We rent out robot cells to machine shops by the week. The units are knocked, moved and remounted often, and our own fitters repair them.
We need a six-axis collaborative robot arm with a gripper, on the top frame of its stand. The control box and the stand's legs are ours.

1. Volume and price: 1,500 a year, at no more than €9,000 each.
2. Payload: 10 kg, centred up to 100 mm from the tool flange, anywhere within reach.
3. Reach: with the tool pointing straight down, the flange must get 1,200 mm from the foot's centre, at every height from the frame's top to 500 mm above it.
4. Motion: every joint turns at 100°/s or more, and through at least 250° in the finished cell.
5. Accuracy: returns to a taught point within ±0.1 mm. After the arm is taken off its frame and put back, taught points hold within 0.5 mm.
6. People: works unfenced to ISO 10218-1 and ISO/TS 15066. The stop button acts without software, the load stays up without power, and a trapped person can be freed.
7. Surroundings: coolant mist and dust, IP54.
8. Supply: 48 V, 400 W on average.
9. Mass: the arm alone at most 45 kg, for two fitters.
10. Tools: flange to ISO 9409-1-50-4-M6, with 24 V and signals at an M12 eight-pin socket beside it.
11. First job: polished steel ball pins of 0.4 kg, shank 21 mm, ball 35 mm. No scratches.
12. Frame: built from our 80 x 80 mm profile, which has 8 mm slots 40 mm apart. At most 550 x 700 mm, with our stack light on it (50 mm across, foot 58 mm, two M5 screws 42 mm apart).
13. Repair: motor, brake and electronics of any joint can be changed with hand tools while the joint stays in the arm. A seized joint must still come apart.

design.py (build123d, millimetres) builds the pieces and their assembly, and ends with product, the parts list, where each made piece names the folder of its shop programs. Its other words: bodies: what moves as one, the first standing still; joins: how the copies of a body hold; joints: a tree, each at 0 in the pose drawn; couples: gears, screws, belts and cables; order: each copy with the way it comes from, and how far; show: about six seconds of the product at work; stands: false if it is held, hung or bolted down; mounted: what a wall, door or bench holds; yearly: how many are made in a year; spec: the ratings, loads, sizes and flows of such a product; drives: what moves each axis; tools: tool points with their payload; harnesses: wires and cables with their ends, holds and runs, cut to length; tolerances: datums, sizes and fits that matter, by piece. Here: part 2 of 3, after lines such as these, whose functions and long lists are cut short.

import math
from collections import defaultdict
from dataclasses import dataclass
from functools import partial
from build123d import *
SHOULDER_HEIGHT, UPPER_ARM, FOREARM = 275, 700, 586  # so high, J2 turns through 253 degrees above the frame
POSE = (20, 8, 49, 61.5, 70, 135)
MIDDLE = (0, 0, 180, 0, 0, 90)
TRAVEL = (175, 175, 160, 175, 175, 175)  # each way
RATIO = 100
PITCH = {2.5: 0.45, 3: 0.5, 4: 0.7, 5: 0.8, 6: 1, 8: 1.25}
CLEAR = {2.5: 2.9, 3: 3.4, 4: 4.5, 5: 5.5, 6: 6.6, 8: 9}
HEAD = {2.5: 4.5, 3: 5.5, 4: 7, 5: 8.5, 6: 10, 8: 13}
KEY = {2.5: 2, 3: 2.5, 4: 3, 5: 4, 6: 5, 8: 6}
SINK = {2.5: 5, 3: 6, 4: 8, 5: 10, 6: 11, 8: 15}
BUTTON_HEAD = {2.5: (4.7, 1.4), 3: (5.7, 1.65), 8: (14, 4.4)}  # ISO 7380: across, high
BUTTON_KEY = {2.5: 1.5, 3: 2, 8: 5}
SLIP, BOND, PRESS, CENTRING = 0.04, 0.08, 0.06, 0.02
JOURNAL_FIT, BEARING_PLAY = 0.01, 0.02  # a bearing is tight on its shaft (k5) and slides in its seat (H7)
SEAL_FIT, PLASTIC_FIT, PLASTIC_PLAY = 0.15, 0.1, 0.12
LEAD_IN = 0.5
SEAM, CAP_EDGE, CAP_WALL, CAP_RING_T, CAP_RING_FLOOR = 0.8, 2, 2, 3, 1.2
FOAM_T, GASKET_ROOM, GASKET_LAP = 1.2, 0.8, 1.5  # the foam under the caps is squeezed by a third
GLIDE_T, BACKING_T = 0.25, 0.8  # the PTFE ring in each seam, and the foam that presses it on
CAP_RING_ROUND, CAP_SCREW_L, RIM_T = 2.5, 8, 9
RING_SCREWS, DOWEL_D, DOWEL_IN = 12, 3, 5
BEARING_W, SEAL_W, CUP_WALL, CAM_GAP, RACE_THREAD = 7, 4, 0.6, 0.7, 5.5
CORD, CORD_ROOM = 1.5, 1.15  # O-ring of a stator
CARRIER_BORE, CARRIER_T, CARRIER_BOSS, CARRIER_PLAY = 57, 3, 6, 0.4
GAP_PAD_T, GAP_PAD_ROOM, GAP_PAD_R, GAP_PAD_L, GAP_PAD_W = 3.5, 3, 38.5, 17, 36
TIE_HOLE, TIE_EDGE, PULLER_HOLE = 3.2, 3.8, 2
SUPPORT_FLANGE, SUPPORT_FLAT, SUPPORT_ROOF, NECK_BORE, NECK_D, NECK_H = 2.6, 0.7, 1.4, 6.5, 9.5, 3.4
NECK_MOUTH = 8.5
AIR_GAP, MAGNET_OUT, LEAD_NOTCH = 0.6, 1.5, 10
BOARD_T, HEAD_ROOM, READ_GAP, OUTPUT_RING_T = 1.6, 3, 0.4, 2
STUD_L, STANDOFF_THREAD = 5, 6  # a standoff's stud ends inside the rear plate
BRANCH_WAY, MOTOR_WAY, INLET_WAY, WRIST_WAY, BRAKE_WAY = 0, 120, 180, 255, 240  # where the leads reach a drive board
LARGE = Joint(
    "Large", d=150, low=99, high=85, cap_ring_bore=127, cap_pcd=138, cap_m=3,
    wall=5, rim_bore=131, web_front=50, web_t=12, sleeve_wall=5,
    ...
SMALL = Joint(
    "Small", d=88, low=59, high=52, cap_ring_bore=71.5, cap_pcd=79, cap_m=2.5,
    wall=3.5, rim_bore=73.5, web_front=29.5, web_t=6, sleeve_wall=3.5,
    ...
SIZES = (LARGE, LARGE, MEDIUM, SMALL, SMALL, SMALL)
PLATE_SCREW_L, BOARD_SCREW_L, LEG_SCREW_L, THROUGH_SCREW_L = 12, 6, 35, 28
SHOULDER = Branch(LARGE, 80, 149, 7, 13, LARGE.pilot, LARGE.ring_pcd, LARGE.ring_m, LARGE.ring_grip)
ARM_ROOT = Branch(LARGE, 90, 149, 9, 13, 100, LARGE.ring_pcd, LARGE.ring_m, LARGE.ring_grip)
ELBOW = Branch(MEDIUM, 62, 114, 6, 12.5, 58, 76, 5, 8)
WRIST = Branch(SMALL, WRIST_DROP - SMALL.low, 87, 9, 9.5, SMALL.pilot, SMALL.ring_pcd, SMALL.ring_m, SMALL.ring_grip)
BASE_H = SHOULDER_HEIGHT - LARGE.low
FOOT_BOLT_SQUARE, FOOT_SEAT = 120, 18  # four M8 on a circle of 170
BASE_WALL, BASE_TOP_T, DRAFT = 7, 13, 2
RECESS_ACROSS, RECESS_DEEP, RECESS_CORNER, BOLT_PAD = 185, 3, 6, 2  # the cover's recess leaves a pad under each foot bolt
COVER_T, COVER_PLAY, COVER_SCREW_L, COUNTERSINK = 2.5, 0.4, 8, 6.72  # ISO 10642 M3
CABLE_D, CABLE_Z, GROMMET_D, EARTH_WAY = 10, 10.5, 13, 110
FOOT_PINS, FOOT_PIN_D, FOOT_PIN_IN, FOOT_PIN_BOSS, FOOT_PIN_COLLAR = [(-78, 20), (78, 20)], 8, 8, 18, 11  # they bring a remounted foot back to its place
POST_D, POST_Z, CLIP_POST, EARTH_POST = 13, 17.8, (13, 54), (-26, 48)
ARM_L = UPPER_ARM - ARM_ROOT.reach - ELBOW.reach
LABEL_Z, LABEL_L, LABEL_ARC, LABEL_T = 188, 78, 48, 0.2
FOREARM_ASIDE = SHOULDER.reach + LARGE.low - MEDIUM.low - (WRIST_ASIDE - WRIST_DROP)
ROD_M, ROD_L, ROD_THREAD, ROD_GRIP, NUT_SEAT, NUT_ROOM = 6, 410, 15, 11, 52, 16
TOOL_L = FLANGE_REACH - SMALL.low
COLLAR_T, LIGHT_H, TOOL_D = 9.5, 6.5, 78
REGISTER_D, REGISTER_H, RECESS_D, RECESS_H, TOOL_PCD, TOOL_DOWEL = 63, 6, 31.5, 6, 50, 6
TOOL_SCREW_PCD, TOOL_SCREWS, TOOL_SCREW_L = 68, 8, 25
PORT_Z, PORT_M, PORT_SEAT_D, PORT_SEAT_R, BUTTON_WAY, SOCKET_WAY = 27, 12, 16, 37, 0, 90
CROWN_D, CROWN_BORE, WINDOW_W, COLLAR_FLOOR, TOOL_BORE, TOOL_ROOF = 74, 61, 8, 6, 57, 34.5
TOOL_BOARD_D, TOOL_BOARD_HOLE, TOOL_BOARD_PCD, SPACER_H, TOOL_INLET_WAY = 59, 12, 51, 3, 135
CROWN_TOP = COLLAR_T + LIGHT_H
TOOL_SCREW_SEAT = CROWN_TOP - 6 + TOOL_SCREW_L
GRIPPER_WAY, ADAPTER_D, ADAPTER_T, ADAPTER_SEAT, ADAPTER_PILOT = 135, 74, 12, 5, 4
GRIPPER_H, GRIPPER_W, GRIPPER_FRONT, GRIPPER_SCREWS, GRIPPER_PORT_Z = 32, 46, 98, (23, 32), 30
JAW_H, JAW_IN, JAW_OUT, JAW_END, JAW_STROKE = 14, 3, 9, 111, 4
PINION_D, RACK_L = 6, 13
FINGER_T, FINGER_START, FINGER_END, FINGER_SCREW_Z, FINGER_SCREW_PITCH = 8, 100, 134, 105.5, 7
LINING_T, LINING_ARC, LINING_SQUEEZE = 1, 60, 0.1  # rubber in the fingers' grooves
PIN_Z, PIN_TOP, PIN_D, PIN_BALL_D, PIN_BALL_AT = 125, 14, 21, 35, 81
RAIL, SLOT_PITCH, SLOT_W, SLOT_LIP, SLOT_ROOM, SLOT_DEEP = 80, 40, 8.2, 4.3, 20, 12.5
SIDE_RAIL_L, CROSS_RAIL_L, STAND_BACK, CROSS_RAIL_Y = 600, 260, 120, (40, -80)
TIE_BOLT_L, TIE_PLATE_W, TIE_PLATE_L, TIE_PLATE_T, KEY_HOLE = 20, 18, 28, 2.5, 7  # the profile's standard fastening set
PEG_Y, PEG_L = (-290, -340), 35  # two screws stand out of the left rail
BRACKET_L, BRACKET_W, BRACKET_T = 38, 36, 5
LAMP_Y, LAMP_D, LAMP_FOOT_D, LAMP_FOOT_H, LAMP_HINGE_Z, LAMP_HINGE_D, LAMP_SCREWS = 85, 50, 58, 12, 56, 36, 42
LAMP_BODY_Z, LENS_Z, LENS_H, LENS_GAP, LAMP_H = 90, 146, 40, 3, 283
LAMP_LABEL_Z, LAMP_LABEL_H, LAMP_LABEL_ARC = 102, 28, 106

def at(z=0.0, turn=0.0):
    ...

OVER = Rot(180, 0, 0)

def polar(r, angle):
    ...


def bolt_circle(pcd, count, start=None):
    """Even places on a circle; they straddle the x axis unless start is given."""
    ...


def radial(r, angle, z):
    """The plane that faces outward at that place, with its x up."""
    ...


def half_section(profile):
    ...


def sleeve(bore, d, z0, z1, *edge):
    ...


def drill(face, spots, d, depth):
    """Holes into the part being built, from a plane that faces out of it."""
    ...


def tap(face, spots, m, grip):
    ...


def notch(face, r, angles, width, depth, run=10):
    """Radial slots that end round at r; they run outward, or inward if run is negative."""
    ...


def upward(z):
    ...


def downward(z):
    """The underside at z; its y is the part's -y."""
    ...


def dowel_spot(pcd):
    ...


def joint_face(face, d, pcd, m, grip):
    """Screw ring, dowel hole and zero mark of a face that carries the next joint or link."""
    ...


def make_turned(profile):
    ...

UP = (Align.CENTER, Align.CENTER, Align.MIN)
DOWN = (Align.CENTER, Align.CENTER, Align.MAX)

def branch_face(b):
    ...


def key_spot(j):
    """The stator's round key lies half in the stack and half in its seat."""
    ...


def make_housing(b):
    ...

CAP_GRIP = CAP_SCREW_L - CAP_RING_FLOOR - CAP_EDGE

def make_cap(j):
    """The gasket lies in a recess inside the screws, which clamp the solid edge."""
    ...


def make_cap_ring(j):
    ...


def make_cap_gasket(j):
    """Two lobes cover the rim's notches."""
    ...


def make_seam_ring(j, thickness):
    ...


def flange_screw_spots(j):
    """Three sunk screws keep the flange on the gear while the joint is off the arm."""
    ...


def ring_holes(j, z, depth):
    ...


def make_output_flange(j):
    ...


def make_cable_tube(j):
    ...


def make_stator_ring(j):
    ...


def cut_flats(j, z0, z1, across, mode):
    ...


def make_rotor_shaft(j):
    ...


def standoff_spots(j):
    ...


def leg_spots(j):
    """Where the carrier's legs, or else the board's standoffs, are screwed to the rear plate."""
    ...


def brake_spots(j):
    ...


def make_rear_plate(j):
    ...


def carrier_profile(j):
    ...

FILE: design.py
def make_board_carrier(j):
    """A deck on three legs. It screens the board from the brake's coil, and leads the bridges' heat from the gap pads into rear plate and casting."""
    with BuildPart() as carrier:
        revolve(half_section(carrier_profile(j)), Axis.Z)
        for flat, top in ((j.carrier_window, j.deck - CARRIER_T), (j.board_flat, j.deck)):
            with Locations(at(j.plate_rear)), PolarLocations(flat, 3, BRANCH_WAY):
                Box(j.d, j.d, top - j.plate_rear, align=(Align.MIN, Align.CENTER, Align.MIN), mode=Mode.SUBTRACT)
        with Locations(at(j.deck)), Locations(*standoff_spots(j)):
            Cylinder(CARRIER_BOSS / 2, GAP_PAD_ROOM, align=UP)
        drill(upward(j.board_z), standoff_spots(j), 3, GAP_PAD_ROOM + CARRIER_T)
        drill(upward(j.board_z), leg_spots(j), CLEAR[3], j.standoff)
    return carrier.part


def gap_pad_outline():
    """x runs out from the joint's axis; the notch takes a boss of the carrier."""
    notch_y = CARRIER_BOSS / 2 + 0.5
    side = [(-GAP_PAD_L / 2, GAP_PAD_W / 2), (GAP_PAD_L / 2 - 4, GAP_PAD_W / 2), (GAP_PAD_L / 2, GAP_PAD_W / 4), (GAP_PAD_L / 2, notch_y), (LARGE.standoff_pcd / 2 - GAP_PAD_R - notch_y, notch_y)]
    return [(x, -y) for x, y in side] + side[::-1]


def make_gap_pad():
    with BuildPart() as pad:
        with BuildSketch():
            Polygon(*gap_pad_outline(), align=None)
        extrude(amount=GAP_PAD_T)
    return pad.part


def support_hole(j):
    return j.stem + 4


def support_flat(j):
    return SUPPORT_FLAT - support_hole(j) / 2


def support_ring_profile(j):
    """z = 0 is the board's underside. The flange is captive between the board and the output encoder ring. The bore allows for what the press fit closes it by."""
    seat, flange, bore, roof = support_hole(j) + PLASTIC_FIT, support_hole(j) + 2, j.stem - CENTRING + PLASTIC_FIT + PLASTIC_PLAY, BOARD_T + SUPPORT_ROOF
    return [(bore, -SUPPORT_FLANGE, LEAD_IN), (flange, -SUPPORT_FLANGE, 0.3), (flange, 0), (seat, 0), (seat, roof, LEAD_IN), (NECK_D, roof), (NECK_D, roof + NECK_H, LEAD_IN),
            (0, roof + NECK_H), (0, BOARD_T), (bore, BOARD_T, 0.2)]


def make_support_ring(j):
    """It centres the board's read heads on the cable tube. The wires are tied to its half neck, on the joint's axis, and a flat keeps it from turning in the board."""
    with BuildPart() as ring:
        revolve(half_section(support_ring_profile(j)), Axis.Z)
        with Locations(downward(BOARD_T)):
            CounterSinkHole(NECK_BORE / 2, NECK_MOUTH / 2, counter_sink_angle=90)
        with Locations((0, 0, BOARD_T), (support_flat(j), 0, 0)):
            Box(j.tube_d, 2 * j.tube_d, 10, align=(Align.MAX, Align.CENTER, Align.MIN), mode=Mode.SUBTRACT)
    return ring.part


def make_drive_board(j):
    with BuildPart() as board:
        with BuildSketch():
            Circle(j.board_d / 2)
            Circle(support_hole(j) / 2, mode=Mode.SUBTRACT)
            with Locations((support_flat(j), 0)):
                Rectangle(2 * SUPPORT_FLAT, j.tube_d, align=(Align.MAX, Align.CENTER))
            with PolarLocations(j.board_flat, 3, BRANCH_WAY):  # the leads pass these flats
                Rectangle(j.board_d, j.board_d, align=(Align.MIN, Align.CENTER), mode=Mode.SUBTRACT)
            with Locations(*standoff_spots(j)):
                Circle(1.6, mode=Mode.SUBTRACT)
            with Locations(j.tie_spot):
                Circle(TIE_HOLE / 2, mode=Mode.SUBTRACT)
        extrude(amount=BOARD_T)
    return board.part


# ---- Bought pieces inside a joint

def make_flexspline(j):
    """The hat: brim, diaphragm and cup."""
    z, top, cup = j.flange_t, j.flange_t + j.brim, j.mesh_d - 2 * CUP_WALL
    with BuildPart() as hat:
        revolve(half_section([(j.brim_bore, z, 0.2), (j.ring_d, z), (j.ring_d, top), (j.mesh_d, top), (j.mesh_d, j.cam_rear), (cup, j.cam_rear),
                              (cup, top - CUP_WALL), (j.brim_bore, top - CUP_WALL)]), Axis.Z)
        ring_holes(j, top, j.brim)
        drill(upward(top), flange_screw_spots(j), CLEAR[3], j.brim)
    return hat.part


def raceway(j, d):
    """The vee in which the crossed rollers run."""
    middle, half = (j.flange_t + j.brim + j.ring_top) / 2, j.ring_m - 1
    return [(d, middle - half), (d + 2 * half, middle), (d, middle + half)]


def make_outer_race(j):
    z, bore = j.flange_t + j.brim, j.race_d + 0.2
    with BuildPart() as race:
        revolve(half_section([(j.ring_d, z), (bore, z), *raceway(j, bore), (bore, j.ring_top), (j.ring_d, j.ring_top)]), Axis.Z)
        ring_holes(j, j.ring_top, j.ring_top - z)
        drill(downward(z), flange_screw_spots(j), 3, RACE_THREAD)
    return race.part


def make_inner_race(j):
    z, top = j.flange_t + j.brim + 1, j.web_front - j.spline_w
    return make_turned([(j.mesh_d + 3, z), (j.race_d, z), *raceway(j, j.race_d), (j.race_d, top), (j.mesh_d + 3, top)])


def make_circular_spline(j):
    with BuildPart() as spline:
        revolve(half_section(sleeve(j.mesh_d + 0.2, j.spline_d, j.web_front - j.spline_w, j.web_front, 0.3)), Axis.Z)
        drill(upward(j.web_front), bolt_circle(j.spline_pcd, j.spline_screws), j.ring_m, j.spline_w)
    return spline.part


def make_wave_generator(j):
    """Cam with its flexible bearing, and the stub for the front bearing."""
    front, d, rim, stub, shoulder = j.web_front - j.spline_w, j.mesh_d - 2 * CUP_WALL - 0.2, 0.84 * j.mesh_d, j.hub_floor + 0.7, j.front_bearing + BEARING_W
    with BuildPart() as cam:
        revolve(half_section([(j.shaft_bore, stub), (j.journal + JOURNAL_FIT, stub, LEAD_IN), (j.journal + JOURNAL_FIT, shoulder), (j.journal + 3, shoulder), (j.journal + 3, front), (rim, front), (rim, front + 1),
                              (d - 2, front + 1), (d - 2, front), (d, front), (d, j.cam_rear), (d - 2, j.cam_rear), (d - 2, j.cam_rear - 1), (rim, j.cam_rear - 1), (rim, j.cam_rear),
                              (j.journal, j.cam_rear, LEAD_IN), (j.journal, j.cam_rear - 3), (j.shaft_bore, j.cam_rear - 3)]), Axis.Z)
        drill(upward(j.cam_rear), bolt_circle(j.cam_pcd, j.cam_screws), j.cam_m, j.cam_rear - front)
    return cam.part


def make_stator_stack(j):
    with BuildPart() as stack:
        with BuildSketch(upward(j.stack_front)):
            Circle(j.stator_d / 2)
            Circle(j.gap_d / 2, mode=Mode.SUBTRACT)
            with PolarLocations(j.gap_d / 2, j.slots):
                Rectangle(2.4, 1.2, mode=Mode.SUBTRACT)
            with Locations(*key_spot(j)):
                Circle(DOWEL_D / 2, mode=Mode.SUBTRACT)
        extrude(amount=j.stack)
    return stack.part


def make_windings(j):
    bore, d = j.gap_d + 2.6, j.stator_d - 4
    with BuildPart() as windings:
        for root, tip in ((j.stack_front, j.stack_front - j.winding), (j.stack_rear, j.stack_rear + j.winding)):
            revolve(half_section([(bore, root), (d, root), (d, tip, 1), (bore, tip, 1)]), Axis.Z)
            with Locations(at(tip)), PolarLocations((bore + d) / 4, j.slots, 180 / j.slots):
                Box((d - bore) / 2 + 2, 1, 1.5 * j.winding, mode=Mode.SUBTRACT)
    return windings.part


def make_rotor(j):
    r = j.gap_d / 2 - AIR_GAP
    with BuildPart() as rotor:
        with BuildSketch(upward(j.stack_front - MAGNET_OUT)):
            Circle(r)
            Circle(j.rotor_bore / 2, mode=Mode.SUBTRACT)
            with PolarLocations(r, 2 * round(j.slots * 0.57)):
                Rectangle(r - j.rotor_bore / 2, 0.5, mode=Mode.SUBTRACT)
        extrude(amount=j.stack + 2 * MAGNET_OUT)
        chamfer([e for e in rotor.edges().filter_by(GeomType.CIRCLE) if e.is_closed], LEAD_IN)
    return rotor.part


def ball_track(d):
    return [(d, BEARING_W / 2 - 1.4), (d - 1.6, BEARING_W / 2 - 0.8), (d - 1.6, BEARING_W / 2 + 0.8), (d, BEARING_W / 2 + 1.4)]


def make_bearing_outer(j):
    """With the balls' room and the two seals."""
    bore, land = j.journal + 3.7, j.bearing_d - 5
    return make_turned([(bore, 0.5), (land, 0.5), (land, 0), (j.bearing_d, 0, 0.4), (j.bearing_d, BEARING_W, 0.4), (land, BEARING_W), (land, BEARING_W - 0.5), (bore, BEARING_W - 0.5), *ball_track(bore)[::-1]])


def make_bearing_inner(j):
    d = j.journal + 3.5
    return make_turned([(j.journal, 0, 0.4), (d, 0), *ball_track(d), (d, BEARING_W), (j.journal, BEARING_W, 0.4)])


def make_wave_washer(j):
    """The room that its waves fill at working height."""
    return make_turned(sleeve(j.bearing_d - 5.6, j.bearing_d - 0.8, 0, j.wave_h))


def make_snap_ring(j):
    with BuildPart() as ring:
        revolve(half_section(sleeve(j.snap_groove, j.snap_groove + 2 * j.snap_w, 0, j.snap_t)), Axis.Z, 345)
    return ring.part


def make_lip_seal(shaft, seat, width):
    """Free of its seat and shaft."""
    d, lip = seat + SEAL_FIT, shaft - 0.6
    return make_turned([(shaft + 1.5, 0), (d, 0, 0.4), (d, width, 0.4), (shaft + 1.5, width), (lip, width / 2 + 0.3), (lip, width / 2 - 0.3)])


def make_brake(j):
    """Back plate, armature and magnet with its springs; the disc runs in the slot."""
    z, bore, slot = j.brake_face, j.journal + 7, j.brake_pcd - 5
    with BuildPart() as brake:
        revolve(half_section([(bore, z), (j.brake_d, z, 0.3), (j.brake_d, z + 2), (j.brake_d - 2, z + 2), (j.brake_d - 2, z + 4.4), (j.brake_d, z + 4.4), (j.brake_d, j.brake_rear),
                              (bore, j.brake_rear), (bore, z + 4.4), (slot, z + 4.4), (slot, z + 2), (bore, z + 2)]), Axis.Z)
        drill(upward(j.brake_rear), brake_spots(j), SINK[j.brake_m], j.brake_rear - j.brake_seat)
        drill(upward(j.brake_rear), brake_spots(j), CLEAR[j.brake_m], j.brake_rear - z)
        if j.lead_r < j.brake_d / 2:  # a scallop in its rim passes the motor's leads
            notch(upward(j.brake_rear), j.notch_r + LEAD_NOTCH / 2, [MOTOR_WAY], LEAD_NOTCH, j.brake_rear - z)
    return brake.part


def hub_section(j, play=0.0):
    """The four flats by which the hub turns the brake's disc."""
    with BuildSketch() as section:
        Circle((j.journal + 6 + play) / 2)
        Rectangle(j.journal + 3 + play, j.journal + 3 + play, mode=Mode.INTERSECT)
    return section.sketch


def make_brake_hub(j):
    z, top = j.hub_seat, j.shaft_end - 4
    section = at(z) * hub_section(j)
    with BuildPart() as hub:
        extrude(section, top - z)
        chamfer(hub.edges().group_by(Axis.Z)[-1], LEAD_IN)
        drill(upward(top), [(0, 0)], j.journal, top - z)
        cut_flats(j, z, top, j.flats, Mode.ADD)
    return hub.part


def make_brake_disc(j):
    """It slides on the hub, so that the armature pinches it against the back plate; drawn released."""
    bore = hub_section(j, BOND)
    with BuildPart() as disc:
        with BuildSketch(upward(j.brake_face + 2.2)):
            Circle(j.brake_pcd / 2 - 3)
            add(bore, mode=Mode.SUBTRACT)
        extrude(amount=2)
    return disc.part


def make_rotor_encoder_ring(j):
    """z = 0 is the magnetic track."""
    inner, outer, hub = 2 * j.rotor_track - 6, 2 * j.rotor_track + 6, j.journal + 4
    with BuildPart() as ring:
        revolve(half_section([(j.journal, -6.5), (hub, -6.5), (hub, -3.4), (outer, -3.4), (outer, 0), (inner, 0), (inner, -2.5), (j.journal, -2.5)]), Axis.Z)
        drill(Plane.XY, bolt_circle((hub + inner) / 2, 2), PULLER_HOLE, 4)
    return ring.part


def make_output_encoder_ring(j):
    with BuildPart() as ring:
        revolve(half_section(sleeve(j.stem, 2 * j.output_track + 6, -OUTPUT_RING_T, 0, 0.2)), Axis.Z)
        drill(Plane.XY, bolt_circle(j.stem + 4, 2), PULLER_HOLE, OUTPUT_RING_T)
    return ring.part


def make_read_head():
    with BuildPart() as head:
        Box(5, 7, HEAD_ROOM - READ_GAP, align=DOWN)
    return head.part


# ---- Tool end; z runs out from the last seam

def tool_collar_profile():
    return [(SMALL.pilot, 0, LEAD_IN), (SMALL.d, 0, 0.3), (SMALL.d, COLLAR_T, 1), (CROWN_D, COLLAR_T), (CROWN_D, CROWN_TOP, 0.3), (CROWN_BORE, CROWN_TOP, LEAD_IN),
            (CROWN_BORE, COLLAR_FLOOR), (SMALL.pilot, COLLAR_FLOOR, LEAD_IN)]


TOOL_BOARD_SPOTS = bolt_circle(TOOL_BOARD_PCD, 4, 22.5)
TOOL_TIE_SPOT = polar(TOOL_BOARD_HOLE / 2 + TIE_EDGE, TOOL_INLET_WAY)


def make_tool_collar():
    with BuildPart() as collar:
        revolve(half_section(tool_collar_profile()), Axis.Z)
        joint_face(downward(0), SMALL.d, SMALL.ring_pcd, SMALL.ring_m, SMALL.ring_grip)
        with Locations(at(COLLAR_T + 0.5)), PolarLocations(CROWN_D / 2, TOOL_SCREWS):  # windows from the lamps to the light ring
            Box(CROWN_D - CROWN_BORE + 4, WINDOW_W, LIGHT_H, align=UP, mode=Mode.SUBTRACT)
        tap(upward(CROWN_TOP), bolt_circle(TOOL_SCREW_PCD, TOOL_SCREWS), 3, 6)
        drill(upward(COLLAR_FLOOR), TOOL_BOARD_SPOTS, 2.5, COLLAR_FLOOR)
    return collar.part


def make_light_ring():
    return make_turned([(CROWN_D + 0.8, 0), (TOOL_D, 0), (TOOL_D - 0.2, LIGHT_H - 0.2), (CROWN_D + 0.3, LIGHT_H - 0.2)])


def tool_flange_profile():
    pilot, shoulder = CROWN_BORE - SLIP, TOOL_L - REGISTER_H
    return [(0, TOOL_ROOF), (TOOL_BORE, TOOL_ROOF), (TOOL_BORE, CROWN_TOP - 2), (pilot, CROWN_TOP - 2, LEAD_IN), (pilot, CROWN_TOP), (TOOL_D, CROWN_TOP, 0.3), (TOOL_D, shoulder, 1),
            (REGISTER_D, shoulder), (REGISTER_D, TOOL_L, LEAD_IN), (RECESS_D, TOOL_L, LEAD_IN), (RECESS_D, TOOL_L - RECESS_H), (0, TOOL_L - RECESS_H)]


def make_tool_flange():
    with BuildPart() as flange:
        revolve(half_section(tool_flange_profile()), Axis.Z)
        tap(upward(TOOL_L), bolt_circle(TOOL_PCD, 4), 6, 7)
        drill(upward(TOOL_L), [(TOOL_PCD / 2, 0)], TOOL_DOWEL, 6.5)
        drill(upward(TOOL_L), [(TOOL_PCD / 2, 0)], TOOL_DOWEL - 0.2, 7.5)
        drill(upward(TOOL_L), bolt_circle(TOOL_SCREW_PCD, TOOL_SCREWS), SINK[3] + 0.5, TOOL_L - TOOL_SCREW_SEAT)
        drill(upward(TOOL_SCREW_SEAT), bolt_circle(TOOL_SCREW_PCD, TOOL_SCREWS), CLEAR[3], TOOL_SCREW_L)
        for way in (BUTTON_WAY, SOCKET_WAY):  # M12 x 1
            drill(radial(TOOL_D / 2, way, PORT_Z), [(0, 0)], PORT_SEAT_D, TOOL_D / 2 - PORT_SEAT_R)
            drill(radial(TOOL_D / 2, way, PORT_Z), [(0, 0)], PORT_M, PORT_M + 1)
    return flange.part


def make_tool_board():
    with BuildPart() as board:
        with BuildSketch():
            Circle(TOOL_BOARD_D / 2)
            Circle(TOOL_BOARD_HOLE / 2, mode=Mode.SUBTRACT)
            with Locations(*TOOL_BOARD_SPOTS):
                Circle(1.35, mode=Mode.SUBTRACT)
            with Locations(TOOL_TIE_SPOT):
                Circle(TIE_HOLE / 2, mode=Mode.SUBTRACT)
        extrude(amount=BOARD_T)
    return board.part


PORT_IN, SOCKET_OUT, PLUG_ELBOW, PLUG_TAIL = 10, 6, 18, 20


def make_teach_button():
    return make_turned([(0, -PORT_IN), (PORT_M, -PORT_IN, 0.6), (PORT_M, 0), (14.5, 0), (14.5, 1.5, 0.6), (10, 1.5), (10, 0.5), (8.5, 0.5), (8.5, 1.8, 0.3), (0, 1.8)])


def make_tool_socket():
    """IEC 61076-2-101, M12 A-coded, eight contacts."""
    with BuildPart() as socket:
        revolve(half_section([(0, -PORT_IN), (PORT_M, -PORT_IN, 0.6), (PORT_M, 0), (13.4, 0), (13.4, SOCKET_OUT), (0, SOCKET_OUT)]), Axis.Z)
        with BuildSketch():
            RegularPolygon(7.85, 6)
        extrude(amount=4)
        drill(upward(SOCKET_OUT), [(0, 0)], PORT_M, 5.7)
    return socket.part


def make_tool_plug():
    """Angled; the cable leaves along y."""
    with BuildPart() as plug:
        revolve(half_section([(0, SOCKET_OUT - 5), (PORT_M, SOCKET_OUT - 5), (PORT_M, SOCKET_OUT), (14.5, SOCKET_OUT, 0.4), (14.5, SOCKET_OUT + 6, 0.4), (13, SOCKET_OUT + 6),
                              (13, PLUG_ELBOW + 7, 2), (0, PLUG_ELBOW + 7)]), Axis.Z)
        with Locations(radial(0, 90, PLUG_ELBOW)):
            Cone(4.9, 3.8, PLUG_TAIL, align=UP)
    return plug.part


# ---- Gripper; z runs out from the tool flange

GRIPPER_SPOTS = [(sx * GRIPPER_SCREWS[0] / 2, sy * GRIPPER_SCREWS[1] / 2) for sx, sy in ((1, 1), (-1, 1), (-1, -1), (1, -1))]
ADAPTER_DOWEL = [polar(TOOL_PCD / 2, -GRIPPER_WAY)]
GRIPPER_SEAT, GRIPPER_GLAND = ADAPTER_T + 14, 16


def adapter_profile():
    pilot = RECESS_D - SLIP
    return [(0, -ADAPTER_PILOT), (pilot, -ADAPTER_PILOT, LEAD_IN), (pilot, 0), (ADAPTER_D, 0, 0.3), (ADAPTER_D, ADAPTER_T, 0.3), (0, ADAPTER_T)]


def make_gripper_adapter():
    with BuildPart() as adapter:
        revolve(half_section(adapter_profile()), Axis.Z)
        drill(upward(ADAPTER_T), bolt_circle(TOOL_PCD, 4, 0), SINK[6] - 0.5, ADAPTER_T - ADAPTER_SEAT)
        drill(upward(ADAPTER_T), bolt_circle(TOOL_PCD, 4, 0), CLEAR[6], ADAPTER_T)
        drill(upward(ADAPTER_T), ADAPTER_DOWEL, TOOL_DOWEL + 0.1, ADAPTER_T)
        tap(upward(ADAPTER_T), GRIPPER_SPOTS, 3, 6)
    return adapter.part


def make_gripper_body():
    with BuildPart() as body:
        with BuildSketch(upward(ADAPTER_T)):
            RectangleRounded(GRIPPER_H, GRIPPER_W, 2)
        extrude(amount=GRIPPER_FRONT - ADAPTER_T)
        with Locations(at(GRIPPER_FRONT)):  # tee slot that guides the jaws
            Box(8.1, GRIPPER_W, 4, align=DOWN, mode=Mode.SUBTRACT)
        with Locations(at(GRIPPER_FRONT - 3)):
            Box(JAW_H + 0.1, GRIPPER_W, 4.1, align=DOWN, mode=Mode.SUBTRACT)
        drill(upward(GRIPPER_FRONT), [(0, 0)], 3, 15.1)
        drill(upward(GRIPPER_FRONT), GRIPPER_SPOTS, SINK[3], GRIPPER_FRONT - GRIPPER_SEAT)
        drill(upward(GRIPPER_SEAT), GRIPPER_SPOTS, CLEAR[3], GRIPPER_SEAT)
    return body.part


def make_gripper_gland():
    return make_turned([(0, 0), (11, 0), (11, 3), (9, 3), (9, 6), (12, 6, 0.5), (12, GRIPPER_GLAND, 1.5), (0, GRIPPER_GLAND)])


def make_gripper_jaw():
    with BuildPart() as jaw:
        for wide, y0, y1, z0, z1 in ((JAW_H, 7, 18, GRIPPER_FRONT - 7.05, GRIPPER_FRONT - 3.05), (8, JAW_IN, 18, GRIPPER_FRONT - 3.1, FINGER_START), (JAW_H, JAW_IN, JAW_OUT, GRIPPER_FRONT + 0.5, JAW_END)):
            with Locations((0, y0, z0)):
                Box(wide, y1 - y0, z1 - z0, align=(Align.CENTER, Align.MIN, Align.MIN))
        with Locations((PINION_D / 2 + 0.1, 7, GRIPPER_FRONT - 7.05)):  # its rack
            Box((JAW_H - PINION_D) / 2 - 0.1, RACK_L, 3, align=(Align.MIN, Align.MAX, Align.MIN))
        drill(radial(JAW_OUT, 90, FINGER_SCREW_Z), FINGER_SPOTS, 3, JAW_OUT - JAW_IN)
    return jaw.part


def make_gripper_pinion():
    z = GRIPPER_FRONT - 7.05
    return make_turned([(0, z - 8), (2.95, z - 8), (2.95, z), (PINION_D, z), (PINION_D, z + 3.8), (0, z + 3.8)])


FINGER_SPOTS = [(0, side * FINGER_SCREW_PITCH / 2) for side in (1, -1)]
GROOVE_R = PIN_D / 2 + LINING_T - LINING_SQUEEZE


def make_finger():
    with BuildPart() as finger:
        with BuildSketch(Plane.YZ):
            with Locations((JAW_OUT, FINGER_START)):
                Rectangle(FINGER_T, FINGER_END - FINGER_START, align=Align.MIN)
            with Locations((0, PIN_Z)):
                Circle(GROOVE_R, mode=Mode.SUBTRACT)
        extrude(amount=JAW_H / 2, both=True)
        drill(radial(JAW_OUT + FINGER_T, 90, FINGER_SCREW_Z), FINGER_SPOTS, CLEAR[3], FINGER_T)
    return finger.part


def make_finger_lining():
    with BuildPart() as lining:
        revolve(half_section(sleeve(2 * (GROOVE_R - LINING_T), 2 * GROOVE_R, 0, JAW_H)), Axis.Z, LINING_ARC)
    return lining.part


def make_ball_pin():
    with BuildPart() as pin:
        revolve(half_section([(0, 0), (PIN_D, 0, 1.5), (PIN_D, 22), (25, 22, 0.5), (28, 44), (26, 56), (22, 57), (19, 64), (20, 70), (0, 70)]), Axis.Z)
        with Locations(at(PIN_BALL_AT)):
            Sphere(PIN_BALL_D / 2)
        split(bisect_by=upward(PIN_BALL_AT + 15), keep=Keep.BOTTOM)
    return pin.part


# ---- Stand and stack light

def rail_section():
    """Outline and voids of the profile."""
    half, lip, floor = RAIL / 2, RAIL / 2 - SLOT_LIP, RAIL / 2 - SLOT_DEEP
    flank = [(SLOT_W / 2, half), (SLOT_W / 2, lip), (SLOT_ROOM / 2, lip), (SLOT_ROOM / 2, lip - 3.2), (5, floor)]
    side = [(half - 2, half)]
    for middle in (SLOT_PITCH / 2, -SLOT_PITCH / 2):
        side += [(middle + u, v) for u, v in flank] + [(middle - u, v) for u, v in reversed(flank)]
    side.append((2 - half, half))
    void = [(14, 14), (14, 24), (7.5, 31), (7.5, half - 2.5), (-7.5, half - 2.5), (-7.5, 31), (-14, 24)]
    corner = [(32.5, 32.5), (37.5, 32.5), (37.5, 37.5), (32.5, 37.5)]
    core = [(SLOT_PITCH / 2 + u, SLOT_PITCH / 2 + v) for u, v in bolt_circle(6.8, 12)]
    quarters = lambda points: [[(u * c - v * s, u * s + v * c) for u, v in points] for c, s in ((1, 0), (0, 1), (-1, 0), (0, -1))]
    return sum(quarters(side), []), [sum(quarters(void), []), *quarters(corner), *quarters(core)]


def make_rail(length):
    outline, voids = rail_section()
    with BuildPart() as rail:
        with BuildSketch():
            Polygon(*outline, align=None)
            for void in voids:
                Polygon(*void, align=None, mode=Mode.SUBTRACT)
        extrude(amount=length)
    return rail.part


RAIL_CORES = bolt_circle(SLOT_PITCH * math.sqrt(2), 4)


def tie_face(y):
    """The outer side of a side rail, opposite the cross rail at y."""
    return radial(RAIL / 2, 0, SIDE_RAIL_L - STAND_BACK + y)


def make_side_rail():
    blank = make_rail(SIDE_RAIL_L)
    with BuildPart() as rail:
        add(blank)
        for y in CROSS_RAIL_Y:  # the key reaches the cross rail's screws through these
            drill(tie_face(y), RAIL_CORES, KEY_HOLE, RAIL)
    return rail.part


TIE_BOLT_GRIP = TIE_BOLT_L - TIE_PLATE_T - SLOT_LIP


def make_cross_rail():
    blank = make_rail(CROSS_RAIL_L)
    with BuildPart() as rail:
        add(blank)
        for face in (downward(0), upward(CROSS_RAIL_L)):
            tap(face, RAIL_CORES, 8, TIE_BOLT_GRIP)
    return rail.part


def make_tie_plate():
    """z = 0 bears under the lips; the slot runs along y."""
    with BuildPart() as plate:
        with BuildSketch():
            RectangleRounded(TIE_PLATE_W, TIE_PLATE_L, 3)
            Circle(CLEAR[8] / 2, mode=Mode.SUBTRACT)
        extrude(amount=TIE_PLATE_T)
    return plate.part


def make_corner_bracket():
    with BuildPart() as bracket:
        with BuildSketch():
            Polygon((0, 0), (BRACKET_L, 0), (BRACKET_L, BRACKET_T), (BRACKET_T, BRACKET_L), (0, BRACKET_L), align=None)
        extrude(amount=BRACKET_W / 2, both=True)
        with Locations((BRACKET_T, BRACKET_T)):
            Box(BRACKET_L, BRACKET_L, BRACKET_W - 6, align=(Align.MIN, Align.MIN, Align.CENTER), mode=Mode.SUBTRACT)
        for seat in BRACKET_SEATS:
            drill(seat, [(0, 0)], CLEAR[8], BRACKET_T)
    return bracket.part


BRACKET_SEATS = (Plane((23, BRACKET_T, 0), x_dir=(1, 0, 0), z_dir=(0, 1, 0)), Plane((BRACKET_T, 23, 0), x_dir=(0, 1, 0), z_dir=(1, 0, 0)))
NUT_T, NUT_RIB = 6.4, 1.2


def make_slot_nut(m):
    """z = 0 bears under the lips; the slot runs along x."""
    with BuildPart() as nut:
        with BuildSketch(Plane.YZ):
            flank = [(4.5, -NUT_T), (6.75, -4), (6.75, 0), (3.9, 0), (3.9, NUT_RIB)]
            Polygon(*flank, *[(-u, v) for u, v in reversed(flank)], align=None)
        extrude(amount=11, both=True)
        drill(upward(NUT_RIB), [(0, 0)], m, NUT_T + NUT_RIB)
    return nut.part


def hinge_cheek(angle, stem):
    """Half of the stack light's hinge, with its neck up or down to the stem."""
    with Locations(radial(0, angle, LAMP_HINGE_Z)):
        Cylinder(LAMP_HINGE_D / 2, 12, align=UP)
        Box(LAMP_HINGE_D / 2 + 2, 12, 6, align=(Align.MIN if stem > 0 else Align.MAX, Align.CENTER, Align.MIN))


def make_light_foot():
    neck = LAMP_HINGE_Z - LAMP_HINGE_D / 2 - 0.5
    with BuildPart() as foot:
        revolve(half_section([(0, 0), (LAMP_FOOT_D, 0), (LAMP_FOOT_D, LAMP_FOOT_H, 2), (28, LAMP_FOOT_H), (26, 30), (18, 34), (18, neck), (0, neck)]), Axis.Z)
        hinge_cheek(90, -1)
        with Locations(radial(0, 270, LAMP_HINGE_Z)):  # the hinge's clamp screw
            Cylinder(2.5, 9, align=UP)
        with Locations(radial(9, 270, LAMP_HINGE_Z)):
            Cylinder(4.5, 2, align=UP)
        drill(upward(LAMP_FOOT_H), bolt_circle(LAMP_SCREWS, 2), SINK[5], LAMP_FOOT_H - 6)
        drill(upward(LAMP_FOOT_H), bolt_circle(LAMP_SCREWS, 2), CLEAR[5], LAMP_FOOT_H)
    return foot.part


def make_stack_light():
    neck = LAMP_HINGE_Z + LAMP_HINGE_D / 2 + 0.5
    with BuildPart() as lamp:
        revolve(half_section([(0, neck), (18, neck), (18, LAMP_BODY_Z - 10), (24, LAMP_BODY_Z - 10), (24, LAMP_BODY_Z), (LAMP_D, LAMP_BODY_Z, 5), (LAMP_D, LAMP_H, 3), (0, LAMP_H)]), Axis.Z)
        for k in range(3):
            z = LENS_Z + k * (LENS_H + LENS_GAP)
            revolve(half_section(sleeve(LAMP_D - 6, LAMP_D + 2, z, z + LENS_H)), Axis.Z, mode=Mode.SUBTRACT)
        revolve(at(turn=270 - LAMP_LABEL_ARC / 2) * half_section(sleeve(LAMP_D - 2, LAMP_D + 2 * LABEL_T, LAMP_LABEL_Z, LAMP_LABEL_Z + LAMP_LABEL_H)), Axis.Z, LAMP_LABEL_ARC)
        with Locations(radial(0, 300, LAMP_BODY_Z - 6)):  # the stem's clamp screw
            Cylinder(2.75, 14, align=UP)
        hinge_cheek(270, 1)
        drill(radial(12, 270, LAMP_HINGE_Z), [(0, 0)], 11, 3)
        drill(radial(12, 270, LAMP_HINGE_Z), [(0, 0)], 5.2, 12)
    return lamp.part


def make_lens():
    return make_turned(sleeve(LAMP_D - 6, LAMP_D, 0, LENS_H))


# ---- Standard parts

def make_screw(m, length, button=False):
    d, h, key = (*BUTTON_HEAD[m], BUTTON_KEY[m]) if button else (HEAD[m], m, KEY[m])
    with BuildPart() as screw:
        revolve(half_section([(0, -length), (m, -length), (m, 0), (d, 0), (d, h, 0.75 * h if button else 0.1 * h), (0, h)]), Axis.Z)
        with BuildSketch(upward(h)):
            RegularPolygon(key / 2, 6, major_radius=False)
        extrude(amount=-0.55 * h, mode=Mode.SUBTRACT)
    return screw.part


def make_sunk_screw(length):
    with BuildPart() as screw:
        revolve(half_section([(0, -length), (3, -length), (3, (3 - COUNTERSINK) / 2), (COUNTERSINK, 0), (0, 0)]), Axis.Z)
        with BuildSketch():
            RegularPolygon(1, 6, major_radius=False)
        extrude(amount=-1.1, mode=Mode.SUBTRACT)
    return screw.part


def make_flange_nut():
    """DIN 6923 M6."""
    with BuildPart() as nut:
        revolve(half_section([(0, 0), (14.2, 0), (14.2, 1.1), (9.5, 2), (0, 2)]), Axis.Z)
        with BuildSketch():
            RegularPolygon(5, 6, major_radius=False)
        extrude(amount=ROD_M)
        Hole(ROD_M / 2)
    return nut.part


def make_o_ring(bore):
    with BuildPart() as ring:
        Torus((bore + CORD) / 2, CORD / 2)
    return ring.part


def make_dowel(d, length):
    return make_turned([(0, 0), (d, 0, 0.3), (d, length, 0.3), (0, length)])


def make_locating_pin(relieved):
    """Its collar clamps it on the rail. The relieved one bears only across the line between the two."""
    d, top = FOOT_PIN_D - 0.008, RECESS_DEEP + FOOT_PIN_IN
    with BuildPart() as pin:
        revolve(half_section([(0, -10), (6, -10), (6, 0), (d, 0), (d, top, 1), (0, top)]), Axis.Z)
        if relieved:
            with PolarLocations(FOOT_PIN_D / 4, 2):
                Box(d, d, top, align=(Align.MIN, Align.CENTER, Align.MIN), mode=Mode.SUBTRACT)
        with BuildSketch():
            RegularPolygon(FOOT_PIN_COLLAR / 2, 6, major_radius=False)
        extrude(amount=RECESS_DEEP - 0.5)
    return pin.part


def make_standoff(length):
    with BuildPart() as standoff:
        with BuildSketch():
            RegularPolygon(5.5 / 2, 6, major_radius=False)
        extrude(amount=length)
        Cylinder(1.5, STUD_L, align=DOWN)
        drill(upward(length), [(0, 0)], 3, STANDOFF_THREAD)
    return standoff.part


def make_grommet():
    bore, seat, bead, inside = CABLE_D, GROMMET_D + 0.5, GROMMET_D + 1.2, -BASE_WALL - 1.3
    return make_turned([(bore, inside - 1.5), (bead, inside - 1.5, 0.9), (bead, inside), (seat, inside), (seat, 0), (GROMMET_D + 3, 0), (GROMMET_D + 3, 1.5, 0.7), (bore, 1.5)])


def make_cable_clip():
    """P-clip; its legs lie on z = 0 with the screw at the origin, and the cable runs along y"""
    middle, high = -CLIP_POST[0], POST_Z - CABLE_Z
    with BuildPart() as clip:
        with BuildSketch(Plane.XZ):
            with Locations((middle, 0)):
                Rectangle(6 - middle, 1.6, align=Align.MIN)
            with Locations((middle, high)):
                Circle(high - 0.1)
                Circle(CABLE_D / 2, mode=Mode.SUBTRACT)
        extrude(amount=6, both=True)
        drill(upward(1.6), [(0, 0)], CLEAR[4], 1.6)
    return clip.part


# ---- Where the joints lie. RING[n] is fast to the link that carries gear n's outer ring, CASE[n] to its housing.

def branch(b):
    return branch_face(b).location


FOOT = Pos(0, 0, RAIL)
RING, CASE = {}, {}
RING[1] = FOOT * at(BASE_H)
CASE[1] = RING[1] * at(turn=180 + POSE[0])
RING[2] = CASE[1] * branch(SHOULDER)

CASE[2] = RING[2] * at(turn=POSE[1])
ARM = CASE[2] * branch(ARM_ROOT)
CASE[3] = ARM * at(ARM_L) * OVER * branch(ELBOW).inverse()
RING[3] = CASE[3] * at(turn=POSE[2])
CASE[4] = RING[3] * Pos(FOREARM, 0, SMALL.low - FOREARM_ASIDE) * Rot(0, 180, 0)
for n in (4, 5):
    RING[n] = CASE[n] * at(turn=POSE[n - 1])
    CASE[n + 1] = RING[n] * branch(WRIST).inverse()
RING[6] = CASE[6] * at(turn=POSE[5])
TOOL = RING[6] * OVER
HAND = TOOL * at(TOOL_L, GRIPPER_WAY)
LAMP = FOOT * Pos((CROSS_RAIL_L + RAIL + SLOT_PITCH) / 2, LAMP_Y)
LINKS = ("base", "shoulder", "upper arm", "forearm", "wrist 1", "wrist 2", "tool end")


def point(frame, x=0.0, y=0.0, z=0.0):
    return [round(v, 4) for v in (frame * Pos(x, y, z)).position]


def way(frame, x=0.0, y=0.0, z=1.0):
    return [round(v, 7) for v in (frame * Pos(x, y, z)).position - frame.position]


# ---- Parts list

PIECES, SHAPES, PLACES, BODIES = {}, {}, defaultdict(list), {link: [] for link in LINKS}
JOINS, JOINTS, COUPLES, DRIVES, ORDER = [], [], [], [], []
WHITE, BRIGHT = "#f1f1ee paint", "aluminium"


def made(name, material, finish, make, *sizes, **more):
    PIECES[name] = {"folder": name.lower().replace(" ", "_"), "material": material, "finish": finish, **more}
    SHAPES[name] = partial(make, *sizes)
    return name


def bought(name, sold_as, make, *sizes, **more):
    PIECES[name] = {"bought": sold_as, **more}
    SHAPES[name] = partial(make, *sizes)
    return name


def one(piece, body, place):
    """Adds a copy to a body, and gives its name."""
    PLACES[piece].append(place)
    copy = f"{piece}-{len(PLACES[piece])}"
    BODIES.setdefault(body, []).append(copy)
    return copy


def several(piece, body, face, spots):
    return [one(piece, body, face * Pos(*spot)) for spot in spots]


def screw(m, length):
    return bought(f"Screw M{m:g}x{length:g}", f"ISO4762 M{m:g}x{length:g}", make_screw, m, length)


def button_screw(m, length):
    return bought(f"Button screw M{m:g}x{length:g}", f"ISO7380 M{m:g}x{length:g}", make_screw, m, length, True)


def sunk_screw(length):
    return bought(f"Sunk screw M3x{length:g}", f"ISO10642 M3x{length:g}", make_sunk_screw, length)


def dowel(d, length):
    return bought(f"Dowel {d:g}x{length:g}", f"ISO2338 {d:g}x{length:g}", make_dowel, d, length)


def threads(face, spots, m, depth, pitch=None, male=False):
    return [{"male": male, "d": m, "pitch": pitch or PITCH[m], "from": point(face, *spot), "to": point(face, *spot, -depth)} for spot in spots]


def put(copies, frame, travel, **more):
    """A step of assembly: the copies come in along the frame's z, from its -z side if travel is negative."""
    return {"put": [copies] if isinstance(copies, str) else copies, "from": way(frame, z=math.copysign(1, travel)), "travel": abs(travel), **more}


def group(name, first, *steps):
    ORDER.append({"group": name, "steps": [{"put": [first] if isinstance(first, str) else first}, *steps]})
    return "@" + name


def steel(grams, finish="bright steel", material="alloy steel"):
    return {"material": material, "finish": finish, "grams": grams}


def bearing(j, outer_body, inner_body, place):
    """Outer and inner ring."""
    sold_as = f"thin section bearing {j.journal} x {j.bearing_d} x {BEARING_W}, radial, sealed, clearance C3"
    return [one(bought(f"Bearing {j.journal} {ring} ring", sold_as, make, j, **steel(share * j.journal, "ground steel", "bearing steel")), body, place)
            for ring, make, share, body in (("outer", make_bearing_outer, 0.5, outer_body), ("inner", make_bearing_inner, 0.35, inner_body))]


def lip_seal(shaft, d, width=SEAL_W):
    return bought(f"Lip seal {shaft}", f"shaft seal {shaft} x {d} x {width}, NBR", make_lip_seal, shaft, d, width, material="rubber NBR", finish="black rubber", grams=round(d / 12))


def links_at(n):
    """The links that carry joint n's housing and its gear's outer ring."""
    return (LINKS[n], LINKS[n - 1]) if n < 3 else (LINKS[n - 1], LINKS[n])


def pinned(copy, body, face, pcd, length):
    """Presses the clocking dowel into a joint face."""
    pin = one(dowel(DOWEL_D, length), body, face * Pos(*dowel_spot(pcd)[0], -DOWEL_IN))
    JOINS.append([pin, copy, "press"])
    return put(pin, face, 20)


def fit_seat(n, carrier):
    """Dowel and seam seal on the face that takes joint n. Gives the steps."""
    j, ring, (_, other) = SIZES[n - 1], RING[n], links_at(n)
    backing = one(made(f"{j.name} seam ring", "foam", "grey rubber", make_seam_ring, j, BACKING_T), other, ring)
    glide = one(made(f"{j.name} glide ring", "PTFE", "grey plastic", make_seam_ring, j, GLIDE_T), other, ring * at(SEAM - GLIDE_T))  # skived foil; it floats round the output flange
    JOINS.append([backing, carrier, "glue"])
    return [pinned(carrier, other, ring, j.ring_pcd, 16 if j is LARGE else 12), put(backing, ring, 20), put(glide, ring, 20)]


def fit_gear(n):
    """Strain wave unit and output flange of joint n. They are screwed to their link before a housing covers the ring screws. Gives the steps."""
    j, ring, case, rotor = SIZES[n - 1], RING[n], CASE[n], f"rotor {n}"
    own, other = links_at(n)
    flange = one(made(f"{j.name} output flange", "aluminium 6061-T6", BRIGHT, make_output_flange, j), other, ring)
    tube = one(made(f"{j.name} cable tube", "aluminium 6061-T6", BRIGHT, make_cable_tube, j), other, ring)
    seal = one(lip_seal(j.journal, j.front_seal_d), other, ring * at(j.hub_floor))
    wave = one(bought(f"Wave washer {j.bearing_d}", f"wave spring washer for a bearing of {j.bearing_d}, free {2 * j.wave_h:g} high, {j.wave_n} N fitted at {j.wave_h:g}", make_wave_washer, j,
                      **steel(round(j.bearing_d / 30), material="spring steel")), other, ring * at(j.wave_seat))
    front = bearing(j, other, rotor, ring * at(j.front_bearing))  # it floats, and the washer preloads both bearings
    unit = f"strain wave reducer, hat unit {j.size} with crossed roller bearing, high torque, {RATIO} to 1"
    hat = one(bought(f"{j.name} flexspline", unit, make_flexspline, j, **steel(j.grams["flexspline"])), other, ring)
    outer = one(bought(f"{j.name} outer race", unit, make_outer_race, j, **steel(j.grams["outer"], "blackened steel", "bearing steel"),
                       threads=threads(at(j.flange_t + j.brim) * OVER, flange_screw_spots(j), 3, RACE_THREAD)), other, ring)
    inner = one(bought(f"{j.name} inner race", unit, make_inner_race, j, **steel(j.grams["inner"], "ground steel", "bearing steel")), own, case)
    spline = one(bought(f"{j.name} circular spline", unit, make_circular_spline, j, **steel(j.grams["spline"], "grey steel"),
                        threads=threads(at(j.web_front), bolt_circle(j.spline_pcd, j.spline_screws), j.ring_m, j.spline_w)), own, case)
    cam = one(bought(f"{j.name} wave generator", unit, make_wave_generator, j, **steel(j.grams["cam"]),
                     threads=threads(at(j.cam_rear), bolt_circle(j.cam_pcd, j.cam_screws), j.cam_m, j.spline_w - CAM_GAP)), rotor, case)
    screws = several(screw(j.ring_m, j.ring_screw_l), other, ring * at(j.ring_top), bolt_circle(j.ring_pcd, RING_SCREWS))
    sunk = several(sunk_screw(j.flange_screw_l), other, ring * at(0.1) * OVER, flange_screw_spots(j))
    JOINS.extend([[tube, flange, "press"], [seal, flange, "press"], [front[1], cam, "press"]])
    offset = MIDDLE[n - 1] - POSE[n - 1]
    JOINTS.append({"name": f"J{n}", "type": "hinge", "on": LINKS[n - 1], "moves": LINKS[n], "at": point(case, z=j.ring_top - 8), "axis": way(case), "range": [offset - TRAVEL[n - 1], offset + TRAVEL[n - 1]]})
    JOINTS.append({"name": f"J{n} rotor", "type": "hinge", "on": own, "moves": rotor, "at": point(case, z=j.rear_bearing + BEARING_W / 2), "axis": way(case)})
    COUPLES.append({"follows": f"J{n} rotor", "drive": f"J{n}", "ratio": RATIO if n < 3 else -RATIO, "between": [cam, hat], "unit": True})
    hub = group(f"J{n} output", flange, put(tube, ring, j.top), put(seal, ring, j.top), put(wave, ring, j.top))
    gear = group(f"J{n} gear", [hat, outer, inner, spline, cam], put(front, ring, -j.low), put(hub, ring, -j.top), put(sunk, ring, -j.low))
    return [put(gear, ring, 30), put(screws, ring, j.low)]


BOARDS, MOTORS, BRAKES, SUPPORTS, BOARD_FIXED = {}, {}, {}, {}, {}


def fit_board_seat(j, body, case):
    """What the drive board stands on, as the copies of each step: standoffs in a wrist, which loses under 2 W, and else the carrier with its gap pads."""
    if not j.carrier_d:
        standoff = bought(f"Standoff M3x{j.standoff}", f"brass board pillar M3, {j.standoff} high, with stud of {STUD_L}", make_standoff, j.standoff, material="brass", finish="brass", grams=round(j.standoff / 4.5),
                          threads=threads(at(j.standoff), [(0, 0)], 3, STANDOFF_THREAD) + threads(at(), [(0, 0)], 3, STUD_L, male=True))
        return [several(standoff, body, case * at(j.plate_rear), standoff_spots(j))]
    carrier = one(made(f"{j.name} board carrier", "aluminium 6061-T6", BRIGHT, make_board_carrier, j), body, case)  # its feet and the rear plate lie in heat paste
    pad = made("Gap pad", "silicone", "#7d9cc0 rubber", make_gap_pad)  # soft and ceramic-filled, 5 W/mK, tacky on one side
    pads = [one(pad, body, case * at(j.deck, BRANCH_WAY + 60 + 120 * k) * Pos(GAP_PAD_R, 0)) for k in range(3)]
    JOINS.extend([copy, carrier, "glue"] for copy in pads)
    if j.carrier_pcd == j.standoff_pcd:  # the board's screws go through its legs
        return [carrier, pads]
    return [carrier, several(screw(3, LEG_SCREW_L), body, case * at(j.deck), leg_spots(j)), pads]


def fit_drive(n):
    """All that goes into joint n from the cap end; it comes out the same way without turning the joint. Gives the steps."""
    j, case, rotor = SIZES[n - 1], CASE[n], f"rotor {n}"
    own, other = links_at(n)
    shared = "Small" if j is SMALL else "Large"  # the elbow takes the shoulder's board and encoders
    spline_screws = several(screw(j.ring_m, j.spline_screw_l), own, case * at(j.web_rear), bolt_circle(j.spline_pcd, j.spline_screws))
    motor = f"frameless torque motor {j.stator_d} x {j.stack}, bore {j.rotor_bore}, keyed stator, {j.motor_nm} N m, 48 V"
    stack = one(bought(f"{j.name} stator", motor, make_stator_stack, j, **steel(j.grams["stack"], "dark grey steel", "electrical steel")), own, case)
    MOTORS[n] = one(bought(f"{j.name} windings", motor, make_windings, j, material="copper", finish="copper", grams=j.grams["windings"]), own, case)
    key = one(dowel(DOWEL_D, j.key_l), own, case * Pos(*key_spot(j)[0], j.stack_front))
    cord = one(bought(f"O-ring {j.stator_d - 3}", f"O-ring {j.stator_d - 3} x {CORD}, NBR 70", make_o_ring, j.stator_d - 3, material="rubber NBR", finish="black rubber", grams=round(j.stator_d / 150, 1)),
               own, case * at(j.stack_rear + CORD_ROOM / 2))
    thrust = one(made(f"{j.name} stator ring", "aluminium 6061-T6", BRIGHT, make_stator_ring, j), own, case)
    magnets = one(bought(f"{j.name} rotor", motor, make_rotor, j, **steel(j.grams["rotor"], "nickel")), rotor, case)
    shaft = one(made(f"{j.name} rotor shaft", "alloy steel 42CrMo4", "bright steel", make_rotor_shaft, j), rotor, case)
    cam_screws = several(screw(j.cam_m, j.cam_screw_l), rotor, case * at(j.cam_seat), bolt_circle(j.cam_pcd, j.cam_screws))
    rear = bearing(j, own, rotor, case * at(j.rear_bearing))
    snap = one(bought(f"Snap ring {j.journal}", f"shaft circlip without lugs, SW {j.journal} x {j.snap_t}, groove {j.snap_groove}", make_snap_ring, j,
                      **steel(round(j.journal * j.snap_t * j.snap_w / 40, 1), "blackened steel", "spring steel"), flexible=True), rotor, case * at(j.brake_face))
    plate = one(made(f"{j.name} rear plate", "aluminium 6061-T6", BRIGHT, make_rear_plate, j), own, case)
    plate_screws = several(screw(j.plate_m, PLATE_SCREW_L), own, case * at(j.plate_rear), bolt_circle(j.plate_pcd, 4))
    sold_as = f"spring-applied brake {j.brake_nm} N m, 48 V, hollow, bore {j.journal}, {j.brake_d} x {j.brake_rear - j.brake_face:g}"
    BRAKES[n] = one(bought(f"{j.name} brake", sold_as, make_brake, j, **steel(j.grams["brake"], "zinc steel")), own, case)
    hub = one(bought(f"{j.name} brake hub", f"square drive hub for a brake, bore {j.journal} with two flats", make_brake_hub, j, **steel(j.grams["hub"], "blackened steel")), rotor, case)
    disc = one(bought(f"{j.name} brake disc", sold_as, make_brake_disc, j, **steel(j.grams["disc"], "blackened steel")), rotor, case)
    brake_screws = several(screw(j.brake_m, j.brake_screw_l), own, case * at(j.brake_seat), brake_spots(j))
    fast = one(bought(f"{shared} rotor encoder ring", f"magnetic encoder ring, axial, bore {j.journal}, absolute 17 bit", make_rotor_encoder_ring, j, **steel(j.journal + 4, "blackened steel")), rotor, case * at(j.track_z))
    slow = one(bought(f"{shared} output encoder ring", f"magnetic encoder ring, axial, bore {j.stem}, absolute 19 bit", make_output_encoder_ring, j, **steel(j.tube_d - 6, "blackened steel")), other, case * at(j.track_z))
    board_seat = fit_board_seat(j, own, case)
    BOARDS[n] = one(made(f"{shared} drive board", "FR4", "green plastic", make_drive_board, j), own, case * at(j.board_z))
    signal = {"Output": "absolute 19 bit", "Rotor": "absolute 17 bit"}
    heads = [one(bought(f"{kind} read head", f"magnetic encoder read head, {signal[kind]}, 3.3 V, SPI, surface mount", make_read_head, material="plastic", finish="black plastic", grams=0.3),
                 own, case * at(j.board_z, angle) * Pos(r, 0)) for kind, r, angle in j.heads]
    SUPPORTS[n] = one(made(f"{shared} support ring", "acetal (POM)", "black plastic", make_support_ring, j), own, case * at(j.board_z))
    board_screws = several(screw(3, THROUGH_SCREW_L if j.carrier_pcd == j.standoff_pcd else BOARD_SCREW_L), own, case * at(j.board_z + BOARD_T), standoff_spots(j))
    # The stator lies in heat paste, keyed along its stack and clamped by the rear plate, so that it comes out again and frees the gear's screws.
    # Brake hub and encoder rings take a retaining compound that a puller parts. The brake's disc is free on its hub.
    JOINS.extend([[magnets, shaft, "glue"], [rear[1], shaft, "press"], [hub, shaft, "glue"], [fast, shaft, "glue"],
                  [slow, f"{j.name} cable tube-{SIZES[:n].count(j)}", "glue"], [SUPPORTS[n], BOARDS[n], "press"], *[[head, BOARDS[n], "solder"] for head in heads]])
    BOARD_FIXED[n] = board_screws[-1]
    DRIVES.append({"joint": f"J{n}", "by": [stack, magnets], "rated": j.rated, "peak": j.peak, "speed": j.speed, "brake": True})
    spindle = group(f"J{n} rotor", shaft, put(magnets, case, j.high))
    board = group(f"J{n} board", BOARDS[n], put(heads, case, -10), put(SUPPORTS[n], case, -10))
    return [put(copies, case, j.top) for copies in (spline_screws, [stack, MOTORS[n]], key, cord, thrust, spindle, cam_screws, plate, plate_screws, rear, snap,
                                                     hub, [BRAKES[n], disc], brake_screws, fast, slow, *board_seat, board, board_screws)]


def fit_housing(n, name, b):
    """The bare housing of joint n with its lip seal. Gives the housing and the group."""
    j, case, (own, _) = b.joint, CASE[n], links_at(n)
    housing = one(made(name, "aluminium A356", WHITE, make_housing, b), own, case)
    seal = one(lip_seal(j.land, j.web_seal_d, j.web_seal_w), own, case * at(j.web_front))
    JOINS.append([seal, housing, "press"])
    return housing, group(f"J{n} housing", housing, put(seal, case, -j.low))


def fit_cap(n):
    j, (own, _) = SIZES[n - 1], links_at(n)
    seat = CASE[n] * at(j.end)
    gasket = one(made(f"{j.name} cap gasket", "foam", "grey rubber", make_cap_gasket, j), own, seat * at(GASKET_ROOM - FOAM_T))
    cap = one(made(f"{j.name} cap", "PC-ABS", "#f1f1ee plastic", make_cap, j), own, seat)
    ring = one(made(f"{j.name} cap ring", "PC-ABS", "#f2591d plastic", make_cap_ring, j), own, seat * at(CAP_EDGE))
    screws = several(button_screw(j.cap_m, CAP_SCREW_L), own, seat * at(CAP_SCREW_L - CAP_GRIP), bolt_circle(j.cap_pcd, 4))
    JOINS.append([gasket, cap, "glue"])
    return [put(copies, seat, 30) for copies in (group(f"J{n} cap", cap, put(gasket, seat, -10)), ring, screws)]


def slot_nut(m, face):
    """A nut in the slot under that face of a rail."""
    nut = bought(f"Slot nut M{m}", f"T-slot nut for profile, slot 8, M{m}, steel", make_slot_nut, m, **steel(12, "zinc steel"), threads=threads(at(NUT_RIB), [(0, 0)], m, NUT_T + NUT_RIB))
    return one(nut, "base", face * at(-SLOT_LIP))


def fit_stand():
    world, along_x, along_y = Location(), Rot(0, 90, 0), Rot(-90, 0, 0)
    side = made("Side rail", "aluminium 6063-T6", "anodised aluminium", make_side_rail)
    cross = made("Cross rail", "aluminium 6063-T6", "anodised aluminium", make_cross_rail)
    corner = bought("Corner bracket", "die-cast corner bracket 40 for profile, slot 8", make_corner_bracket, material="aluminium", finish="zinc", grams=42)
    plate = bought("Fastening plate", "plate of a standard fastening set for profile, slot 8, steel", make_tie_plate, **steel(8.5, "zinc steel"))
    lying = [Pos(s * (CROSS_RAIL_L + RAIL) / 2, STAND_BACK - SIDE_RAIL_L, RAIL / 2) * along_y * at(turn=turn) for s, turn in ((-1, 180), (1, 0))]
    sides = [one(side, "base", place) for place in lying]
    ORDER.append({"put": sides})
    for spot in reversed(bolt_circle(LAMP_SCREWS, 2)):
        ORDER.append(put(slot_nut(5, LAMP * Pos(*spot) * at(turn=90)), along_y, RAIL))
    for y in CROSS_RAIL_Y:
        across = Pos(-CROSS_RAIL_L / 2, y, RAIL / 2) * along_x
        rail = one(cross, "base", across)
        corners = [Pos(s * CROSS_RAIL_L / 2, y - RAIL / 2, (RAIL + SLOT_PITCH) / 2) * turn for s, turn in ((-1, OVER), (1, at(turn=180)))]
        seats = [[c * seat.location for c in corners] for seat in BRACKET_SEATS]
        nuts = [put(slot_nut(8, FOOT * Pos(s * FOOT_BOLT_SQUARE / 2, math.copysign(FOOT_BOLT_SQUARE / 2, y))), along_x, s * 100) for s in (-1, 1)]
        nuts += [put(slot_nut(8, seat * at(-BRACKET_T)), along_x, s * 50) for s, seat in zip((-1, 1), seats[0])]
        pins = [spot for spot in FOOT_PINS if abs(spot[1] - y) < RAIL / 2]
        nuts += [put(slot_nut(6, FOOT * Pos(*spot)), along_x, spot[0]) for spot in pins]
        for spot, kind in zip(pins, ("Round", "Relieved")):
            pin = bought(f"{kind} locating pin", f"locating pin {FOOT_PIN_D} h6, {kind.lower()}, with collar and M6 stud", make_locating_pin, kind == "Relieved", **steel(7, "ground steel"),
                         threads=threads(at(), [(0, 0)], 6, 10, male=True))
            nuts.append(put(one(pin, "base", FOOT * Pos(*spot)), world, 20))
        for face in (across * downward(0).location, across * at(CROSS_RAIL_L)):
            nuts += [put(several(plate, "base", face * at(SLOT_LIP), RAIL_CORES), face, 30),
                     put(several(button_screw(8, TIE_BOLT_L), "base", face * at(SLOT_LIP + TIE_PLATE_T), RAIL_CORES), face, 30)]
        ORDER.append(put(group(f"{rail} with nuts", rail, *nuts), along_y, -SIDE_RAIL_L))
        ORDER.append(put([slot_nut(8, seat * at(-BRACKET_T)) for seat in seats[1]], along_y, -SIDE_RAIL_L))
        ORDER.append(put([one(corner, "base", c) for c in corners], world, 50))
        ORDER.extend(put(one(screw(8, 16), "base", seat), seat, 20) for pair in seats for seat in pair)
    pegs = [radial(CROSS_RAIL_L / 2 + RAIL, 180, (RAIL + SLOT_PITCH) / 2).location * Pos(0, y) for y in PEG_Y]
    ORDER.append(put([slot_nut(8, face * at(turn=90)) for face in pegs], along_y, -SIDE_RAIL_L))
    ORDER.append(put([one(screw(8, PEG_L), "base", face * at(PEG_L - SLOT_DEEP)) for face in pegs], along_x, -PEG_L))  # finger tight on the slot's floor
    # The stack light stands within the shoulder's sweep: in this cell a safety-rated software zone keeps J1 between -120 and +165 degrees, short of the arm's own travel.
    sold_as = "stack light 50, three tiers, 24 V, with folding foot and lead"
    lamp = [one(bought(name, sold_as, make, material="ABS", finish="white plastic", grams=grams), body, LAMP)
            for name, make, grams, body in (("Light foot", make_light_foot, 55, "base"), ("Stack light", make_stack_light, 155, "stack light"))]
    JOINTS.append({"name": "light fold", "type": "hinge", "on": "base", "moves": "stack light", "at": point(LAMP, z=LAMP_HINGE_Z), "axis": [0, 1, 0], "range": [0, 90], "holds_by": lamp[:2]})
    for k, (name, colour) in enumerate((("Green", "#7ff0a8"), ("Amber", "#ffae00"), ("Red", "#e3122a"))):
        lamp.append(one(bought(f"{name} lens", sold_as, make_lens, material="PC", finish=f"{colour} plastic", grams=19), "stack light", LAMP * at(LENS_Z + k * (LENS_H + LENS_GAP))))
    ORDER.extend([put(lamp, world, 20), put(several(screw(5, 16), "base", LAMP * at(6), bolt_circle(LAMP_SCREWS, 2)), world, 25)])
    return sides
